A maker of recirculating chillers for chip-making tools needs a communication adapter: a circuit card that puts the chiller on the tool's CAN fieldbus (IEC 62026-3). Through it the tool's controller reads temperature and alarms, writes the set point, and starts or stops the chiller.

A technician fits the card with the power off. From the front, without software, he sets one of 64 addresses and one of three data rates, and sees the state of the network and the card. The network and chiller supplies must stay electrically separate.

The card fills an option slot in a dry electrical bay with some vibration. Its front lies on two vertical rails, 108 mm apart, with one M3 hole in each, 117.5 mm apart. The network cable ends in a five-pole, A-coded, female M12 plug (IEC 61076-2-101). The chiller's ribbon ends in a 2 x 5 socket, 2.54 mm pitch, 14.5 mm high with its strain relief. The socket must not shake loose, and must come off without a pull on the ribbon.

The maker works sheet metal and assembles circuit boards. It will pay for no moulds or dedicated press tools, and a board passes its oven once, parts upward.

| Target | Value |
|---|---|
| Volume | 1,500 a year |
| Cost, tested | 70 euros at most |
| Mass | 200 g at most |
| Room above and below the line through the rail holes | 23 mm each way |
| Depth behind the rails' front face | 95 mm at most |
| M12 thread free for the cable's nut | 10 mm at least |
| Plugging force | network 40 N, ribbon 30 N |
| Pull across the network connector's mouth | 50 N, any direction |
| Supplies | network 11 to 25 V, 80 mA at most; chiller 24 V, 70 mA at most |
| Air | 0 to 55 °C |
| Life | 5 years of continuous running at 55 °C |

The designer's answer:

**Two cables that pull on one card**

The network plug arrives from the front and the ribbon from the rear. The worst load is the 50 N pull across the M12 mouth, because it has a long lever. The plugging forces run fore and aft, and the rails have to take the network's. Heat matters too: the card runs without pause in air at 55 °C.

**A board that lies flat behind the front**

An upright board, parallel to the front, would be shallow. But the slot gives it at most 108 x 46 mm, about 5,000 mm². One connector would also face forward and the other rearward, so parts would sit on both sides, and the board passes the oven only once.

A flat board uses the depth instead. It measures 61 x 104.1 mm, about 6,300 mm², with every part on top and every through lead soldered from below. The receptacle, switches and lamps stand at its front edge and the ribbon header at its rear edge. The card needs no wires of its own.

**One bent sheet for front and tray**

A separate front plate and tray would add screws and a joint that shifts the holes against the connectors. One sheet with a single bend does both jobs. Its tray is as wide as the board and passes between the rails with 1.9 mm to spare on each side. Ears widen the front to 127 mm and lie on the rails.

The sheet is 1.5 mm steel DC01, zinc plated. Aluminium would save mass that the limit does not ask for, cost more and bend three times as far. Steel of 2 mm would add about 39 g and take the card past 200 g. Steel of 1 mm would hold less than a third of the bending stiffness.

At 1,500 a year, turret punching and one brake bend need no dedicated press tool. They ask for an inside radius of one thickness and for reliefs at both ends of the bend.

The two plug axes lie within 1.4 mm of the line through the rail screws, so plugging hardly twists the ears. The 40 N push acts 15.9 mm above the middle of the tray's sheet. That is 634 N mm on a bend with a section modulus of 104 x 1.5² / 6 = 39 mm³, or 16 MPa on average.

**Keeping the side pull out of the solder**

A receptacle with a panel nut would hand the pull to the front directly, but it needs five wires soldered by hand. A right-angle receptacle soldered to the board costs less labour. Left alone, though, it tips about the rear edge of its support. An upward pull of 50 N at 36.7 mm, held by two front legs 6.8 mm from that edge, puts up to 135 N on each leg.

So the front's hole is a close pilot: 12.2 mm round a 12 mm shell. After 0.1 mm of movement the shell bears on the steel, which then carries about 80 N (50 x 32.5 / 20.5). The legs keep what closes the gap and a share of the remaining 30 N.

A pilot this close needs the receptacle at the right height. The shop solders receptacle and lamps in a jig that copies the front and the standoffs. The lamps are 3 mm in 3.6 mm holes, so the shell bears first.

**Settings that a technician can reach**

Small slide switches would be cheaper, but the technician would have to work out a binary address. Three rotary code switches with ten detented positions turn by screwdriver. Two of them give tens and units, which covers 64 addresses.

Both address dials show through one 23 x 11 mm window. The data rate dial sits behind a 4.6 mm round hole, which hides its ten marks. The plate shows three stamped ticks instead, 36° apart. Two red and green lamps report on network and card.

**A ribbon that stays in**

A plain header holds its socket by friction only. The chosen header has two latches that hook over the strain relief, 14.7 mm from the header's floor for a 14.5 mm socket. Opened by 42°, their feet lift the socket 3.4 mm along its 6 mm pins; fingers on its body do the rest, so nobody pulls the ribbon.

**Two supplies, and the heat they leave**

The network feeds its own transceiver and the chiller feeds the logic. Optocouplers are to join the two halves across a strip without copper in a four-layer FR4 board. The model has neither chips nor copper tracks yet.

Switching regulators would run cooler but add coils and cost. The current limits allow linear ones. Budgets of 70 mA and 60 mA give 25 x 0.07 + 24 x 0.06 = 3.2 W; the card is rated at 3.5 W. A resettable 0.3 A fuse guards the network side, with margin for the hold current it loses when hot. The two can capacitors on the logic supply are hybrid polymer ones of the 125 °C, 4,000 h grade, because heat sets their life. Their series resistance is low, so the logic regulator is of a type that stays stable with it.

**Four standoffs that stay put**

Nuts under the tray would be four more pieces to hold. Instead the tray has tapped collars, which lengthen each thread from 1.5 to 2.8 mm. The bought M3 standoffs screw into them at 0.6 N m and stay there when the board is changed.

Their 6 mm bodies hold the lead ends 4.8 mm clear of the tray. Their 7 mm studs show 4.2 mm below the collars. An M3 x 6 screw with a 1 mm spring washer clamps each corner and takes 3.4 mm of thread. The board's 3.4 mm holes let it shift by 0.2 mm, so that the shell can centre itself sideways in the pilot.

**Made and bought**

The shop makes the bracket and the board. Receptacle, switches, header, lamps, fuse, capacitors, chips, standoffs, screws and washers are bought, which avoids moulds. Lead holes are 0.2 to 0.3 mm larger than the leads, measured across the corners of the square and flat ones.

**Order of assembly**

1. Place and reflow the surface parts.
2. Insert fuse, switches, lamps, header and receptacle from above; solder from below in the jig.
3. Wash, load the firmware and test.
4. Screw the standoffs into the bracket.
5. Lower the board behind its place and slide it 16 mm forward, just over the standoffs, so that shell and lamps enter their holes.
6. Fit washers and screws at 0.4 N m, then test communication and isolation.

**Check against the brief**

| Target | Verdict |
|---|---|
| 1,500 a year | met: no dedicated press tools or moulds |
| 70 euros | not costed; one bent sheet, linear regulators, bought units and no wiring serve it, but parts, labour and test must be priced before release |
| 200 g | met: 170 g modelled; four full 35 µm copper layers add 8 g, which leaves 22 g for chips and solder |
| 23 mm above and below | met: 15.3 mm up, 20.8 mm down to the stud ends |
| Depth 95 mm | met: 82.7 mm to the closed latches, less when open |
| Free thread 10 mm | met: 11.2 mm |
| Addresses and rates | met: two decimal dials, three marked rates |
| Plugging 40 and 30 N | bracket holds: 16 MPa on average at the bend, 81 MPa if a fifth of it took all, against DC01's yield of 140 MPa; solder joints and board deflection to be tested |
| 50 N across the mouth | to be tested: about 28 MPa of twisting shear in the nearer ear beside its relief (50 x 13.5 x 0.82 / 20 mm³); solder load estimated below 40 N a leg |
| Supplies | to be tested: budgets of 70 and 60 mA, and the separation of the two |
| 0 to 55 °C | to be tested, once the regulators' temperature at 3.5 W is worked out |
| 5 years (43,800 h) | to be tested: 64,000 h estimated for the cans in still air |
| Some vibration | not shown: latches hold the socket, but the free tray's natural frequency must be worked out and the level asked of the buyer |
| IEC 62026-3, reading and control | not shown: circuit and firmware need tests against the standard |

The life rests on an estimate of 77 °C at the cans: 4,000 h x 2^4.8 = 111,000 h. If the air under the board stands still they run about 8 K hotter and last 4,000 h x 2^4 = 64,000 h. Common cans of 2,000 h would last 32,000 h there, which misses the target by 11,800 h. The hybrid ones cost more and need no more room. That is the price of linear regulators.

The close pilot has a price as well. The bend's height varies by 0.15 mm and the standoffs by 0.1 mm, against 0.1 mm of room round the shell. On the worst card the board bends by the remaining 0.15 mm and loads the receptacle's solder for good. This stays open: that load has to be worked out before release, and the bend's tolerance narrowed if the joints can't bear it.

The rear end of the tray is unsupported. The ribbon should be plugged in before the card goes into the slot, and nobody should lean on the header afterwards. Whether the ribbon reaches out of the slot is a question to the chiller's maker.

design.py (build123d, millimetres) builds the pieces and their assembly, and ends with product, the parts list, where each made piece names the folder of its shop programs. Its other words: bodies: what moves as one, the first standing still; joins: how the copies of a body hold; joints: a tree, each at 0 in the pose drawn; holds_by: the pair that keeps a setting, or hand, or load; stops: copies that meet at the end of a range; order: each copy with the way it comes from, and how far; show: about six seconds of the product at work; stands: false if it is held, hung or bolted down; mounted: what a wall, door or bench holds; part_of: the larger machine; yearly: how many are made in a year; spec: the ratings, loads, sizes and flows of such a product.

FILE: design.py
"""Fieldbus communication adapter card for a thermo chiller."""
from math import cos, radians, sin

from build123d import *

# x runs rearward from the faceplate's back. Heights of soldered units count from the board's top.

GRID = 2.54
TAIL = 2.8  # leads, below the board's top
M3, M3_PITCH = 3, 0.5  # ISO 261

# Male-female standoffs stay screwed into the base; an ISO 7045 screw and a DIN 7980 washer clamp the board on each
HEX_AF, HEX_L, HEX_BEVEL, STUD_L = 5.5, 6, 0.5, 7
HEX_DEPTH, UNDERCUT_D, UNDERCUT_L = 4.5, 2.35, 0.5
WASHER_D, WASHER_BORE, WASHER_T = 5.6, 3.1, 1
HEAD_D, HEAD_H, LEAD_IN = 5.6, 2.4, 0.35
SCREW_L = 6

# Board
BOARD_L, BOARD_W, BOARD_T, BOARD_FRONT = 24 * GRID, 41 * GRID, 1.6, 2
BOARD_Z, POST_INSET = STUD_L + HEX_L, 2 * GRID
BOARD_REAR, BOARD_TOP = BOARD_FRONT + BOARD_L, BOARD_Z + BOARD_T
BOARD_HOLE = 3.4  # lets the board be set to the faceplate
POSTS = [(x, side * (BOARD_W / 2 - POST_INSET)) for x in (BOARD_FRONT + POST_INSET, BOARD_REAR - POST_INSET) for side in (1, -1)]

# Rotary code switches: address units, address tens, data rate
SWITCH_Y = [11.4, -0.2, -17.2]
SWITCH_W, SWITCH_H, SWITCH_FOOT, SWITCH_BEVEL = 11.5, 11.5, 0.5, 3
SWITCH_FRONT, SWITCH_SEAM, SWITCH_REAR, SWITCH_AXIS = 0.5, 5.8, 14, 5.6
CATCH_AT, CATCH_SIZE = (12.2, 6.2), (2.4, 1.8)  # window of the housing's catch
ROTOR_D, ROTOR_L, POSITIONS, DIAL_R = 4.4, 4, 10, 3.8
DISC_D, DISC_T, ROTOR_PLAY = 6, 1.5, 0.05  # code disc
STEP = 360 / POSITIONS
SWITCH_PIN, SWITCH_ROW = 0.6, 9
SWITCH_PADS = [(SWITCH_ROW + row * GRID, k * GRID) for row in (0, 1) for k in (1, 0, -1)]

# Lamps: network, module
LAMP_Y = [-31.6, -39.1]
LAMP_D, LAMP_L, LAMP_RIM_D, LAMP_RIM_L, LAMP_REAR, LAMP_AXIS = 3, 5.2, 3.8, 1.5, 4, 5.1
SPACER_X, SPACER_D, SPACER_H = 10, 5.1, 5.5
LAMP_LEAD, LAMP_PITCH = 0.5, 2.2
LAMP_PADS = [(SPACER_X, k * LAMP_PITCH) for k in (0, 1, -1)]  # cathode, green, red

# Receptacle: IEC 61076-2-101, M12 x 1, A-coded male, five pins
M12, M12_PITCH, M12_BORE, M12_DEPTH, M12_PIN, M12_CIRCLE = 12, 1, 8.3, 9, 1, 5
M12_Y, M12_AXIS, M12_TIP = 37.2, 7.5, -13.5
M12_ROOT, INSERT_D, FLANGE_L = 10.8, 9.6, 1.5
LIP_D, LIP_L = 10.5, 0.8  # passes the 10.92 bore of an ISO 965 coupling nut
SUPPORT_FRONT, SUPPORT_REAR, SUPPORT_W, SUPPORT_H, SUPPORT_T, SUPPORT_R = 11, 23.2, 17, 14.8, 0.8, 4
LEG_W = 1.2  # the support's three walls stand on the board, and its legs pass through
SUPPORT_PADS = [(x, side * (SUPPORT_W - SUPPORT_T) / 2) for x in (16.4, 21.5) for side in (1, -1)]
M12_FACE = [(a * M12_CIRCLE / 2, b * M12_CIRCLE / 2) for a, b in ((0, -1), (-1, 0), (0, 1), (1, 0), (0, 0))]
M12_ROW, M12_SPREAD = 20, 6  # middle row of tails, and first to last row
M12_PADS = [(M12_ROW + z / M12_CIRCLE * M12_SPREAD, y) for y, z in M12_FACE]

# Ribbon header: IEC 60603-13, 2 x 5 pins
HEADER_Y, HEADER_W, HEADER_H, HEADER_FOOT = -23.5, 32.5, 8.8, 0.5
HEADER_AXIS, HEADER_TOP = HEADER_FOOT + HEADER_H / 2, HEADER_FOOT + HEADER_H
HEADER_BACK, HEADER_FLOOR, HEADER_MOUTH, HORN_X, HORN_W = 54.3, 63, 70, 72.6, 23.5
CHEEK_L, CHEEK_H, MARK_R = 1.1, 5.6, 1.5
SOCKET_H = 14.5  # the ribbon's socket with its strain relief
CAVITY_W, CAVITY_H, KEY_W, HEADER_PIN, HEADER_PIN_L = 17.8, 6.4, 4.5, 0.64, 6
FIXING_X, FIXING_PITCH, FIXING_D, FIXING_BORE, FIXING_DEEP = 58.8, 22, 2.7, 5.6, 3.5
HEADER_ROW, NOTCH_X, NOTCH_W, POCKET = 55, 56, 5 * GRID, (3.8, 14, 1.5)
HEADER_PADS = [(HEADER_ROW + row * GRID, k * GRID) for k in (2, 1, 0, -1, -2) for row in (0, 1)]
PIVOT_X, PIVOT_Y, PIVOT_D = 66, 11.2, 1.4
LATCH_T, LATCH_PLAY, LATCH_SEAT, LATCH_SWING = 3.6, 0.2, 4, 42

# Resettable fuse
FUSE_AT, FUSE_W, FUSE_H, FUSE_T, FUSE_LIFT, FUSE_LEAD = (30, 30), 10, 11.5, 2.6, 3, 0.6
FUSE_PADS = [(-GRID, 0), (GRID, 0)]

# Can capacitors before and behind the logic regulator: x, y, diameter, height
INPUT_CAN, OUTPUT_CAN, SEAT_H = (48, -34.6, 6.3, 6), (34.7, -43, 6.3, 6), 1.2

# Bracket
SHEET, BEND_R, FACE_W, FACE_H, CORNER_R = 1.5, 1.5, 127, 30.5, 1.5
BASE_TOP = STUD_L
FACE_LOW = BASE_TOP - SHEET
FACE_MID = FACE_LOW + FACE_H / 2
RELIEF_W, RELIEF_H = 1.5, 3.8  # at both ends of the bend
COLLAR_H = 1.3  # drawn collars lengthen the base's threads
PANEL_PITCH, PANEL_HOLE, RATE_HOLE, LAMP_HOLE = 117.5, 3.6, 4.6, 3.6
# Receptacle and lamps are soldered in a jig that copies the faceplate and the standoffs.
M12_HOLE = M12 + 0.2  # a close pilot, so that the faceplate bears the cable's side pull
DIAL_Z = BOARD_TOP + SWITCH_AXIS
WINDOW_AT, WINDOW_SIZE = ((SWITCH_Y[0] + SWITCH_Y[1]) / 2, DIAL_Z), (23, 11)
FACE_HOLES = [(M12_Y, BOARD_TOP + M12_AXIS, M12_HOLE), (SWITCH_Y[2], DIAL_Z, RATE_HOLE),
              *[(y, BOARD_TOP + LAMP_AXIS, LAMP_HOLE) for y in LAMP_Y],
              *[(side * PANEL_PITCH / 2, FACE_MID, PANEL_HOLE) for side in (1, -1)]]
RATES, TICK_R, TICK_L, TICK_W, TICK_DEEP = 3, 4.6, 2, 0.3, 0.2

# Plated holes of each soldered unit: its place, its leads, the drill
LEAD_HOLES = {"J1": ((0, M12_Y), M12_PADS, 1.3), "SH1": ((0, M12_Y), SUPPORT_PADS, 1.7),
              "J2": ((0, HEADER_Y), HEADER_PADS, 1.1), "F1": (FUSE_AT, FUSE_PADS, 0.9),
              **{f"SW{n}": ((0, y), SWITCH_PADS, 0.9) for n, y in enumerate(SWITCH_Y, 1)},
              **{f"D{n}": ((0, y), LAMP_PADS, 0.8) for n, y in enumerate(LAMP_Y, 1)}}

UP = (Align.CENTER, Align.CENTER, Align.MIN)
DOWN = (Align.CENTER, Align.CENTER, Align.MAX)
REARWARD = (Align.MIN, Align.CENTER, Align.CENTER)


def bent_lead(points, size, radius, square=False):
    """A lead that rises from the board through the given corners."""
    with BuildPart() as lead:
        with BuildLine():
            FilletPolyline(*points, radius=radius)
        with BuildSketch(Plane(points[0])):
            Rectangle(size, size) if square else Circle(size / 2)
        sweep()
    return lead.part


def make_bracket():
    with BuildPart() as bracket:
        with BuildSketch(Plane.XZ):
            with BuildLine():
                FilletPolyline((0, FACE_LOW + FACE_H), (0, BASE_TOP), (BOARD_REAR, BASE_TOP), radius=BEND_R)
                offset(amount=SHEET, side=Side.RIGHT)
            make_face()
        extrude(amount=BOARD_W / 2, both=True)
        fillet(bracket.edges().filter_by(Axis.Z).group_by(Axis.X)[-1], CORNER_R)
        with BuildSketch(Plane.YZ):  # ears, which lie on the chiller's panel
            with Locations((0, FACE_MID)):
                RectangleRounded(FACE_W, FACE_H, CORNER_R)
                Rectangle(BOARD_W, FACE_H, mode=Mode.SUBTRACT)
            with Locations((0, FACE_LOW)), GridLocations(BOARD_W + RELIEF_W, 0, 2, 1):
                SlotOverall(2 * RELIEF_H, RELIEF_W, rotation=90, mode=Mode.SUBTRACT)
        extrude(amount=-SHEET)
        with BuildSketch(Plane.YZ):
            with Locations(WINDOW_AT):
                Rectangle(*WINDOW_SIZE)
            for y, z, d in FACE_HOLES:
                with Locations((y, z)):
                    Circle(d / 2)
        extrude(amount=-SHEET, mode=Mode.SUBTRACT)
        with BuildSketch(Plane.YZ.offset(-SHEET)):  # ticks for 125, 250 and 500 kbit/s
            with Locations((SWITCH_Y[2], DIAL_Z)), PolarLocations(TICK_R, RATES, -90, RATES * STEP):
                Rectangle(TICK_L, TICK_W)
        extrude(amount=TICK_DEEP, mode=Mode.SUBTRACT)
        with Locations(*[(x, y, BASE_TOP) for x, y in POSTS]):
            Cylinder((M3 + SHEET) / 2, SHEET + COLLAR_H, align=DOWN)
            Hole(M3 / 2)
    return bracket.part


def make_board():
    with BuildPart() as board:
        with BuildSketch():
            with Locations((BOARD_FRONT + BOARD_L / 2, 0)):
                Rectangle(BOARD_L, BOARD_W)
            with Locations(*POSTS):
                Circle(BOARD_HOLE / 2, mode=Mode.SUBTRACT)
            for place, leads, drill in LEAD_HOLES.values():
                with Locations(place), Locations(*leads):
                    Circle(drill / 2, mode=Mode.SUBTRACT)
        extrude(amount=BOARD_T)
    return board.part


def make_standoff():
    with BuildPart() as standoff:
        Cylinder(0.6 * HEX_AF, HEX_L, align=UP)
        chamfer(standoff.edges().filter_by(GeomType.CIRCLE), HEX_BEVEL)
        with BuildSketch():
            RegularPolygon(HEX_AF / 2, 6, major_radius=False)
        extrude(amount=HEX_L, mode=Mode.INTERSECT)
        with Locations((0, 0, HEX_L)):
            Hole(M3 / 2, HEX_DEPTH)
        Cylinder(UNDERCUT_D / 2, UNDERCUT_L, align=DOWN)
        with Locations((0, 0, -UNDERCUT_L)):
            Cylinder(M3 / 2, STUD_L - UNDERCUT_L, align=DOWN)
        chamfer(standoff.edges().sort_by(Axis.Z)[0], LEAD_IN)
    return standoff.part


def make_washer():
    with BuildPart() as washer:  # pressed flat, as fitted
        Cylinder(WASHER_D / 2, WASHER_T, align=UP)
        Hole(WASHER_BORE / 2)
        with Locations(Location((WASHER_D / 2, 0, WASHER_T / 2), (30, 0, 0))):  # split
            Box(WASHER_D, 0.2, 4 * WASHER_T, mode=Mode.SUBTRACT)
    return washer.part


def make_screw():
    with BuildPart() as screw:
        Cylinder(HEAD_D / 2, HEAD_H, align=UP)
        fillet(screw.edges().sort_by(Axis.Z)[-1], 1.5)
        Cylinder(M3 / 2, SCREW_L, align=DOWN)
        chamfer(screw.edges().sort_by(Axis.Z)[0], LEAD_IN)
        for plane in (Plane.XZ, Plane.YZ):  # cross recess
            with BuildSketch(plane):
                Polygon((-1.5, HEAD_H), (-0.4, 0.7), (0.4, 0.7), (1.5, HEAD_H), align=None)
            extrude(amount=0.35, both=True, mode=Mode.SUBTRACT)
    return screw.part


def make_switch_housing():
    with BuildPart() as housing:
        with Locations((SWITCH_FRONT, 0, SWITCH_H / 2)):
            Box(SWITCH_REAR - SWITCH_FRONT, SWITCH_W, SWITCH_H, align=REARWARD)
        chamfer(housing.edges().filter_by(Axis.Y).group_by(Axis.Z)[-1].sort_by(Axis.X)[-1], SWITCH_BEVEL)
        with GridLocations(0, SWITCH_W, 1, 2):  # washing gap beside the foot
            Box(SWITCH_REAR, 3, 2 * SWITCH_FOOT, align=REARWARD, mode=Mode.SUBTRACT)
            with Locations((CATCH_AT[0], 0, CATCH_AT[1])):
                Box(CATCH_SIZE[0], 1.6, CATCH_SIZE[1], mode=Mode.SUBTRACT)
        with BuildSketch(Plane.YZ.offset(SWITCH_SEAM)):  # seam of the front cap
            Rectangle(SWITCH_W, 2 * SWITCH_H)
            Rectangle(SWITCH_W - 0.3, 2 * SWITCH_H - 0.3, mode=Mode.SUBTRACT)
        extrude(amount=0.15, mode=Mode.SUBTRACT)
        dial = Plane.YZ.offset(SWITCH_FRONT).shift_origin((SWITCH_FRONT, 0, SWITCH_AXIS))
        with BuildSketch(dial), PolarLocations(DIAL_R, POSITIONS, -90):
            Rectangle(TICK_L, 0.6)
        extrude(amount=TICK_DEEP, mode=Mode.SUBTRACT)
        with BuildSketch(dial):
            Circle(ROTOR_D / 2 + ROTOR_PLAY)
        extrude(amount=ROTOR_L, mode=Mode.SUBTRACT)
        with BuildSketch(dial.offset(ROTOR_L)):
            Circle(DISC_D / 2 + ROTOR_PLAY)
        extrude(amount=-DISC_T - ROTOR_PLAY, mode=Mode.SUBTRACT)
        add(make_switch_pins(), mode=Mode.SUBTRACT)
    return housing.part


def make_switch_rotor():
    with BuildPart() as rotor:
        with BuildSketch(Plane.YZ):
            Circle(ROTOR_D / 2)
        extrude(amount=ROTOR_L)
        with BuildSketch(Plane.YZ.offset(ROTOR_L)):
            Circle(DISC_D / 2)
        extrude(amount=-DISC_T)
        with BuildSketch(Plane.YZ):  # arrow-shaped screwdriver slot
            Rectangle(0.7, 3)
            with Locations((0, -1)):
                RegularPolygon(0.9, 3, rotation=-90)
        extrude(amount=1.2, mode=Mode.SUBTRACT)
    return rotor.part


def make_switch_pins():
    with BuildPart() as pins, Locations(*SWITCH_PADS):
        Cylinder(SWITCH_PIN / 2, 2 * TAIL)
        with Locations((0, 0, TAIL)):  # anchored in the housing
            Box(2 * SWITCH_PIN, 2 * SWITCH_PIN, SWITCH_PIN)
    return pins.part


def make_led():
    with BuildPart() as led:
        rear = Plane.YZ.offset(LAMP_REAR).shift_origin((LAMP_REAR, 0, LAMP_AXIS))
        with BuildSketch(rear):
            Circle(LAMP_D / 2)
        extrude(amount=-LAMP_L)
        fillet(led.edges().sort_by(Axis.X)[0], LAMP_D / 2 - 0.1)
        with BuildSketch(rear):
            Circle(LAMP_RIM_D / 2)
        extrude(amount=-LAMP_RIM_L)
        add(make_lead_frame(), mode=Mode.SUBTRACT)
    return led.part


def make_lead_frame():
    crest = SPACER_H + 0.7
    with BuildPart() as leads:
        for x, y in LAMP_PADS:
            add(bent_lead([(x, y, -TAIL), (x, y, crest), (LAMP_REAR + 3, y, crest),
                           (LAMP_REAR + 0.8, y / 2, LAMP_AXIS), (LAMP_REAR - LAMP_RIM_L, y / 2, LAMP_AXIS)], LAMP_LEAD, 0.6))
            with Locations((LAMP_REAR - LAMP_RIM_L, y / 2, LAMP_AXIS)):  # posts, cast into the lens
                Box(0.8, 0.6, 1)
    return leads.part


def make_lead_spacer():
    with BuildPart() as spacer:
        with BuildSketch(), Locations((SPACER_X, 0)):
            Circle(SPACER_D / 2)
            Circle(LAMP_LEAD / 2, mode=Mode.SUBTRACT)
            with GridLocations(0, 2 * LAMP_PITCH + LAMP_LEAD, 1, 2):  # grooves for the outer leads
                Rectangle(2 * LAMP_LEAD, 2 * LAMP_LEAD, mode=Mode.SUBTRACT)
        extrude(amount=SPACER_H)
    return spacer.part


def make_receptacle_shell():
    length, depth = SUPPORT_FRONT - M12_TIP - LIP_L, (M12 - M12_ROOT) / 2
    with BuildPart() as shell:
        with BuildSketch():
            with Locations((0, INSERT_D / 2)):
                Rectangle(length + SUPPORT_T + FLANGE_L, (M12 - INSERT_D) / 2, align=Align.MIN)
            with Locations((length, M12_ROOT / 2)):  # neck in the support, with the end swaged over behind it
                Rectangle(SUPPORT_T, depth, align=Align.MIN, mode=Mode.SUBTRACT)
            with Locations((length + SUPPORT_T + FLANGE_L, 0)):  # seat of the insert's rear bead
                Rectangle(2 * LIP_L, LIP_D, mode=Mode.SUBTRACT)
            with Locations(*[(k * M12_PITCH, M12 / 2) for k in range(int((length - FLANGE_L) / M12_PITCH) + 1)]):
                Polygon((-0.4, 0), (-0.06, -depth), (0.06, -depth), (0.4, 0), align=None, mode=Mode.SUBTRACT)  # thread as rings
        revolve(axis=Axis.X)
    return shell.part


def make_receptacle_insert():
    length = SUPPORT_FRONT + SUPPORT_T + FLANGE_L - M12_TIP
    with BuildPart() as insert:
        with BuildSketch(Plane.YZ):
            Circle(INSERT_D / 2)
            with Locations(*M12_FACE):
                Circle(M12_PIN / 2, mode=Mode.SUBTRACT)
        extrude(amount=length)
        with BuildSketch(Plane.YZ, Plane.YZ.offset(length - LIP_L)):  # front lip and rear bead
            Circle(LIP_D / 2)
            Circle(INSERT_D / 2, mode=Mode.SUBTRACT)
        extrude(amount=LIP_L)
        with BuildSketch(Plane.YZ):
            Circle(M12_BORE / 2)
            with PolarLocations(M12_BORE / 2, 1, 225):  # key between pins 1 and 2
                SlotOverall(2.2, 1.4, mode=Mode.SUBTRACT)
        extrude(amount=M12_DEPTH, mode=Mode.SUBTRACT)
    return insert.part


def make_receptacle_pins():
    with BuildPart() as pins:
        for (x, y), (_, z) in zip(M12_PADS, M12_FACE):
            add(bent_lead([(x, y, -TAIL), (x, y, M12_AXIS + z), (M12_TIP + 2.5, y, M12_AXIS + z)], M12_PIN, 1.5))
    return pins.part


def make_receptacle_support():
    with BuildPart() as support:
        with Locations((SUPPORT_FRONT, 0, SUPPORT_H / 2)):
            Box(SUPPORT_REAR - SUPPORT_FRONT, SUPPORT_W, SUPPORT_H, align=REARWARD)
        fillet(support.edges().filter_by(Axis.Y).group_by(Axis.Z)[-1].sort_by(Axis.X)[-1], SUPPORT_R)
        fillet(support.edges().filter_by(Axis.Z).group_by(Axis.X)[0], 1.5 * SUPPORT_T)
        with BuildSketch(), Locations((SUPPORT_FRONT + SUPPORT_T, 0)):
            RectangleRounded(SUPPORT_REAR, SUPPORT_W - 2 * SUPPORT_T, SUPPORT_T / 2, align=REARWARD[:2])
        extrude(amount=SUPPORT_H, mode=Mode.SUBTRACT)
        with BuildSketch(Plane.YZ.offset(SUPPORT_FRONT)), Locations((0, M12_AXIS)):
            Circle(M12_ROOT / 2)
        extrude(amount=SUPPORT_T, mode=Mode.SUBTRACT)
        with Locations(*SUPPORT_PADS):
            Box(LEG_W, SUPPORT_T, TAIL, align=DOWN)
    return support.part


def make_header_pins():
    with BuildPart() as pins:
        for x, y in HEADER_PADS:
            z = HEADER_AXIS + GRID / 2 - (x - HEADER_ROW)
            add(bent_lead([(x, y, -TAIL), (x, y, z), (HEADER_FLOOR + HEADER_PIN_L, y, z)], HEADER_PIN, 0.6, square=True))
    return pins.part


def make_header_body():
    with BuildPart() as body:
        with BuildSketch():
            Polygon((NOTCH_X, 0), (HEADER_MOUTH, 0), (HEADER_MOUTH, CAVITY_W / 2 - 1), (HORN_X, CAVITY_W / 2),
                    (HORN_X, HORN_W / 2), (HEADER_FLOOR, HEADER_W / 2), (HEADER_BACK, HEADER_W / 2),
                    (HEADER_BACK, NOTCH_W / 2), (NOTCH_X, NOTCH_W / 2), align=None)
            with Locations((PIVOT_X, PIVOT_Y)):
                Circle(PIVOT_D / 2, mode=Mode.SUBTRACT)
            mirror(about=Plane.XZ)
        extrude(amount=HEADER_TOP, dir=(0, 0, 1))
        with Locations((HORN_X, 0, HEADER_AXIS)):  # cheeks that guide the latches
            Box(CHEEK_L, HORN_W, CHEEK_H, align=REARWARD)
        with BuildSketch(Plane.XY.offset(HEADER_TOP)), Locations((HEADER_MOUTH - MARK_R, HEADER_PADS[0][1])):  # points at pin 1
            RegularPolygon(MARK_R, 3, rotation=180)
        extrude(amount=-TICK_DEEP, mode=Mode.SUBTRACT)
        with Locations((PIVOT_X - LATCH_SEAT, 0, 0)):  # the shroud stands clear of the board's edge
            Box(HORN_X, HEADER_W, 2 * HEADER_FOOT, align=REARWARD, mode=Mode.SUBTRACT)
        with Locations((HEADER_FLOOR, 0, HEADER_AXIS)):
            Box(HORN_X, CAVITY_W, CAVITY_H, align=REARWARD, mode=Mode.SUBTRACT)
        with Locations((HEADER_FLOOR, 0, HEADER_TOP)):  # key slot
            Box(HORN_X, KEY_W, HEADER_H, align=REARWARD, mode=Mode.SUBTRACT)
        with Locations((PIVOT_X - LATCH_SEAT, 0, HEADER_AXIS)), GridLocations(0, 2 * PIVOT_Y, 1, 2):  # latch slots
            Box(HORN_X, HEADER_W - 2 * PIVOT_Y, LATCH_T + LATCH_PLAY, align=REARWARD, mode=Mode.SUBTRACT)
        with Locations((FIXING_X, 0, HEADER_TOP)):
            Box(*POCKET, align=DOWN, mode=Mode.SUBTRACT)
            with GridLocations(0, FIXING_PITCH, 1, 2):
                CounterBoreHole(FIXING_D / 2, FIXING_BORE / 2, FIXING_DEEP)
        add(make_header_pins(), mode=Mode.SUBTRACT)
    return body.part


def make_header_latch():
    swing, heel_y = radians(LATCH_SWING), 3.6
    heel = ((heel_y * sin(swing) - LATCH_SEAT) / cos(swing), heel_y)  # meets the slot's floor when open
    foot = [(-LATCH_SEAT, -2), (-LATCH_SEAT, -3.6), (-3, -4), (-3, -2.2)]
    reach = HEADER_FLOOR + SOCKET_H + LATCH_PLAY - PIVOT_X  # the hook closes over the socket's strain relief
    hook = [(7, -2.2), (reach, -1.4), (reach, -3.8), (reach + 0.8, -4), (16.7, 2.2), (16.2, 3.2), (12, 1.2), (8, 0.8)]
    with BuildPart() as latch:
        with BuildSketch():
            Polygon(heel, *foot, *hook, align=None)
            Circle(PIVOT_D / 2 + 0.03, mode=Mode.SUBTRACT)
        extrude(amount=LATCH_T / 2, both=True)
        with Locations((9.3, 1.2)):  # gate mark
            Cylinder(0.6, 1, rotation=(90, 0, 0), mode=Mode.SUBTRACT)
    return latch.part


def make_header_pivot():
    with BuildPart() as pivot:
        Cylinder(PIVOT_D / 2, HEADER_H)
    return pivot.part


def make_fuse():
    with BuildPart() as fuse:
        with BuildSketch(Plane.XZ), Locations((0, FUSE_LIFT + FUSE_H / 2)):
            RectangleRounded(FUSE_W, FUSE_H, 1.6)
        extrude(amount=FUSE_T / 2, both=True)
        fillet(fuse.faces().filter_by(Axis.Y).edges(), 0.9)
        with Locations(*[(x, y, 1) for x, y in FUSE_PADS]):  # the coating runs down the leads
            Cone(0.5, 1.2, FUSE_LIFT, align=UP)
    return fuse.part


def make_fuse_leads():
    with BuildPart() as leads, Locations(*[(x, y, 1) for x, y in FUSE_PADS]):
        Cylinder(FUSE_LEAD / 2, TAIL + 1, align=DOWN)
    return leads.part


def make_can(d, h):
    with BuildPart() as can:
        Cylinder(d / 2, h - SEAT_H, align=UP)
        fillet(can.edges().filter_by(GeomType.CIRCLE), 0.4)
        with Locations((0, 0, 1.1)):  # sealing bead
            Torus(d / 2 + 0.2, 0.45, mode=Mode.SUBTRACT)
    return can.part


def make_seat(d):
    with BuildPart() as seat:
        Box(d + 0.3, d + 0.3, SEAT_H, align=UP)
        chamfer(seat.edges().filter_by(Axis.Z).group_by(Axis.X)[0], 1)  # marks the plus side
    return seat.part


SWITCHES = [Pos(0, y, BOARD_TOP) for y in SWITCH_Y]
LAMPS = [Pos(0, y, BOARD_TOP) for y in LAMP_Y]
DIALS = {name: (SWITCH_FRONT, y, DIAL_Z) for name, y in zip(("address units", "address tens", "data rate"), SWITCH_Y)}
PIVOTS = {side: (PIVOT_X, HEADER_Y + side * PIVOT_Y, BOARD_TOP + HEADER_AXIS) for side in (1, -1)}
LATCHES = {"inner latch": 1, "outer latch": -1}
M12_MOUTH = (M12_TIP, M12_Y, BOARD_TOP + M12_AXIS)

if __name__ == "__main__":
    standoff, washer, screw = make_standoff(), make_washer(), make_screw()
    housing, rotor, switch_pins = make_switch_housing(), make_switch_rotor(), make_switch_pins()
    led, lead_frame, spacer = make_led(), make_lead_frame(), make_lead_spacer()
    latch, pivot = make_header_latch(), make_header_pivot()
    assembly = Compound(children=[
        Location() * make_bracket(),  # Bracket-1
        Pos(0, 0, BOARD_Z) * make_board(),  # Board-1
        *[Pos(x, y, BASE_TOP) * Rot(0, 0, 30) * standoff for x, y in POSTS],  # Standoff
        *[Pos(x, y, BOARD_TOP) * washer for x, y in POSTS],  # Washer
        *[Pos(x, y, BOARD_TOP + WASHER_T) * screw for x, y in POSTS],  # Screw
        *[place * housing for place in SWITCHES],  # Switch housing
        *[Pos(at) * rotor for at in DIALS.values()],  # Switch rotor
        *[place * switch_pins for place in SWITCHES],  # Switch pins
        *[place * led for place in LAMPS],  # LED
        *[place * lead_frame for place in LAMPS],  # Lead frame
        *[place * spacer for place in LAMPS],  # Lead spacer
        Pos(M12_MOUTH) * Pos(LIP_L, 0, 0) * make_receptacle_shell(),  # Receptacle shell-1
        Pos(M12_MOUTH) * make_receptacle_insert(),  # Receptacle insert-1
        Pos(0, M12_Y, BOARD_TOP) * make_receptacle_pins(),  # Receptacle pins-1
        Pos(0, M12_Y, BOARD_TOP) * make_receptacle_support(),  # Receptacle support-1
        Pos(0, HEADER_Y, BOARD_TOP) * make_header_body(),  # Header body-1
        Pos(0, HEADER_Y, BOARD_TOP) * make_header_pins(),  # Header pins-1
        Pos(PIVOTS[1]) * latch,  # Header latch-1
        Pos(PIVOTS[-1]) * Rot(180, 0, 0) * latch,  # Header latch-2
        *[Pos(at) * pivot for at in PIVOTS.values()],  # Header pivot
        Pos(*FUSE_AT, BOARD_TOP) * make_fuse(),  # Fuse-1
        Pos(*FUSE_AT, BOARD_TOP) * make_fuse_leads(),  # Fuse leads-1
        Pos(*INPUT_CAN[:2], BOARD_TOP) * make_seat(INPUT_CAN[2]),  # Input capacitor base-1
        Pos(*INPUT_CAN[:2], BOARD_TOP + SEAT_H) * make_can(*INPUT_CAN[2:]),  # Input capacitor-1
        Pos(*OUTPUT_CAN[:2], BOARD_TOP) * Rot(0, 0, 90) * make_seat(OUTPUT_CAN[2]),  # Output capacitor base-1
        Pos(*OUTPUT_CAN[:2], BOARD_TOP + SEAT_H) * make_can(*OUTPUT_CAN[2:]),  # Output capacitor-1
    ])


def copies(name, count):
    return [f"{name}-{n}" for n in range(1, count + 1)]


SWITCH = "rotary code switch, BCD, 10 positions with detent, right-angle board pins, 28 V 0.1 A"
LAMP = "LED 3 mm red/green, common cathode, 2 V 10 mA, formed on its spacer"
RECEPTACLE = "M12 A-coded male receptacle, 5 pins, right-angle board mount, 60 V 4 A"
HEADER = "IDC ribbon header 2 x 5, 2.54 pitch, right-angle, with long eject latches, 1 A"
FUSE = "resettable PTC fuse, radial, 60 V 0.3 A"
INPUT_CAPACITOR = "SMD hybrid polymer capacitor 22 uF 50 V 125 C 4000 h, 6.3 x 5.8"
OUTPUT_CAPACITOR = "SMD hybrid polymer capacitor 47 uF 35 V 125 C 4000 h, 6.3 x 5.8"

product = {
    "name": "Thermo chiller communication adapter",
    "yearly": 1500,
    "part_of": "thermo chiller",
    "stands": False,
    "mounted": ["Bracket-1"],
    "pieces": {
        "Bracket": {"folder": "bracket", "material": "steel DC01", "finish": "zinc steel",
                    "threads": [{"male": False, "d": M3, "pitch": M3_PITCH, "from": (x, y, BASE_TOP), "to": (x, y, FACE_LOW - COLLAR_H)}
                                for x, y in POSTS]},
        "Board": {"folder": "board", "material": "FR4", "finish": "green mask"},
        "Standoff": {"bought": f"male-female hexagon standoff M{M3} x {HEX_L} + {STUD_L}, {HEX_AF} across flats, steel, zinc and yellow passivate",
                     "material": "free-cutting steel 11SMnPb30", "finish": "#b09a5a zinc", "grams": 1.4,
                     "threads": [{"male": True, "d": M3, "pitch": M3_PITCH, "from": (0, 0, -UNDERCUT_L), "to": (0, 0, -STUD_L)},
                                 {"male": False, "d": M3, "pitch": M3_PITCH, "from": (0, 0, HEX_L), "to": (0, 0, HEX_L - HEX_DEPTH)}]},
        "Washer": {"bought": "spring lock washer M3, DIN 7980, square section, 3.1 x 5.6 x 1", "material": "zinc steel", "finish": "zinc steel", "grams": 0.1},
        "Screw": {"bought": f"ISO7045 M{M3}x{SCREW_L}", "finish": "nickel plated"},
        "Switch housing": {"bought": SWITCH, "material": "PBT-GF30", "finish": "#e0b010 plastic", "grams": 1.8},
        "Switch rotor": {"bought": SWITCH, "material": "acetal (POM)", "finish": "white plastic", "grams": 0.1},
        "Switch pins": {"bought": SWITCH, "material": "phosphor bronze", "finish": "tinned", "grams": 0.05},
        "LED": {"bought": LAMP, "material": "epoxy", "finish": "clear", "grams": 0.05},
        "Lead frame": {"bought": LAMP, "material": "copper", "finish": "tinned", "grams": 0.08},
        "Lead spacer": {"bought": LAMP, "material": "PA6", "finish": "black plastic", "grams": 0.13},
        "Receptacle shell": {"bought": RECEPTACLE, "material": "brass", "finish": "nickel plated", "grams": 6,
                             "threads": [{"male": True, "d": M12, "pitch": M12_PITCH, "from": (0, 0, 0),
                                          "to": (SUPPORT_FRONT - FLANGE_L - M12_TIP - LIP_L, 0, 0)}]},
        "Receptacle insert": {"bought": RECEPTACLE, "material": "PA6", "finish": "#8890c8 plastic", "grams": 1.7},
        "Receptacle pins": {"bought": RECEPTACLE, "material": "brass", "finish": "gold", "grams": 1.3},
        "Receptacle support": {"bought": RECEPTACLE, "material": "brass", "finish": "nickel plated", "grams": 3.4},
        "Header body": {"bought": HEADER, "material": "PBT-GF30", "finish": "black plastic", "grams": 4},
        "Header pins": {"bought": HEADER, "material": "brass", "finish": "gold", "grams": 0.7},
        "Header latch": {"bought": HEADER, "material": "PBT-GF30", "finish": "black plastic", "grams": 0.4},
        "Header pivot": {"bought": HEADER, "material": "stainless steel 304", "finish": "stainless steel", "grams": 0.1},
        "Fuse": {"bought": FUSE, "material": "epoxy", "finish": "#d8a018 plastic", "grams": 0.5},
        "Fuse leads": {"bought": FUSE, "material": "copper", "finish": "tinned", "grams": 0.02},
        "Input capacitor": {"bought": INPUT_CAPACITOR, "material": "aluminium", "finish": "aluminium", "grams": 0.3},
        "Input capacitor base": {"bought": INPUT_CAPACITOR, "material": "PPS-GF40", "finish": "#4a3630 plastic", "grams": 0.07},
        "Output capacitor": {"bought": OUTPUT_CAPACITOR, "material": "aluminium", "finish": "aluminium", "grams": 0.3},
        "Output capacitor base": {"bought": OUTPUT_CAPACITOR, "material": "PPS-GF40", "finish": "#4a3630 plastic", "grams": 0.07},
    },
    "bodies": {"card": ["Bracket-1"],
               **{name: [f"Switch rotor-{n}"] for n, name in enumerate(DIALS, 1)},
               **{name: [f"Header latch-{n}"] for n, name in enumerate(LATCHES, 1)}},
    # A capacitor is soldered by two flat leads under its plastic base
    "joins": [[copy, "Board-1", "solder"] for copy in (
        *copies("Switch pins", 3), *copies("Lead frame", 2), "Receptacle pins-1", "Receptacle support-1",
        "Header pins-1", "Fuse leads-1", "Input capacitor base-1", "Output capacitor base-1")],
    # A rotor is held by a detent spring inside its switch, a latch by a nib that snaps into the header
    "joints": [*[{"name": name, "type": "hinge", "on": "card", "moves": name, "at": at, "axis": (1, 0, 0),
                  "holds_by": [f"Switch housing-{n}", f"Switch rotor-{n}"]} for n, (name, at) in enumerate(DIALS.items(), 1)],
               *[{"name": name, "type": "hinge", "on": "card", "moves": name, "at": PIVOTS[side], "axis": (0, 0, side), "range": (0, LATCH_SWING),
                  "holds_by": ["Header body-1", f"Header latch-{n}"]} for n, (name, side) in enumerate(LATCHES.items(), 1)]],
    "stops": [{"joint": name, "at": angle, "between": [f"Header latch-{n}", "Header body-1"]}
              for n, name in enumerate(LATCHES, 1) for angle in (0, LATCH_SWING)],
    "order": [
        {"put": ["Bracket-1"]},
        {"put": copies("Standoff", 4), "from": (0, 0, 1), "travel": 35},  # 0.6 N m, so that they stay when the screws are undone
        {"group": "soldered board", "steps": [
            {"put": ["Board-1"]},
            *[{"put": unit, "from": (0, 0, 1), "travel": 20} for unit in (
                ["Input capacitor-1", "Input capacitor base-1"], ["Output capacitor-1", "Output capacitor base-1"],  # reflowed with the chips
                ["Fuse-1", "Fuse leads-1"],
                *[[f"Switch housing-{n}", f"Switch rotor-{n}", f"Switch pins-{n}"] for n in (1, 2, 3)],
                *[[f"LED-{n}", f"Lead frame-{n}", f"Lead spacer-{n}"] for n in (1, 2)],
                ["Header body-1", "Header pins-1", *copies("Header latch", 2), *copies("Header pivot", 2)],
                ["Receptacle support-1", "Receptacle shell-1", "Receptacle insert-1", "Receptacle pins-1"])]]},
        {"put": ["@soldered board"], "path": [(16, 0, 0), (0, 0, 30)]},
        {"put": copies("Washer", 4), "from": (0, 0, 1), "travel": 25},
        {"put": copies("Screw", 4), "from": (0, 0, 1), "travel": 30},  # 0.4 N m
    ],
    "show": [{"move": {name: LATCH_SWING for name in LATCHES}, "seconds": 1},
             {"move": {name: 0 for name in LATCHES}, "seconds": 1},
             {"move": {"address tens": 6 * STEP, "address units": 3 * STEP}, "seconds": 1.5},
             {"move": {"data rate": 2 * STEP}, "seconds": 1},
             {"light": True, "seconds": 1.5}],
    # The network (70 mA at most) and the chiller (60 mA) each supply 24 V; the watts are the most of both together
    "spec": {"size": (96, FACE_W, FACE_LOW + FACE_H), "grams": 170, "volts": 24, "watts": 3.5, "range_c": (0, 55),
             "mates": [["Receptacle shell-1", "M12x1"], ["Header body-1", "IDC 2x5"], ["Bracket-1", f"holes {PANEL_PITCH}"]],
             "loads": [{"on": "Receptacle insert-1", "newtons": 40, "way": (1, 0, 0), "at": M12_MOUTH},
                       {"on": "Receptacle shell-1", "newtons": 50, "way": (0, 0, -1), "at": M12_MOUTH},
                       {"on": "Header body-1", "newtons": 30, "way": (-1, 0, 0), "at": (HEADER_FLOOR, HEADER_Y, BOARD_TOP + HEADER_AXIS)}]},
}
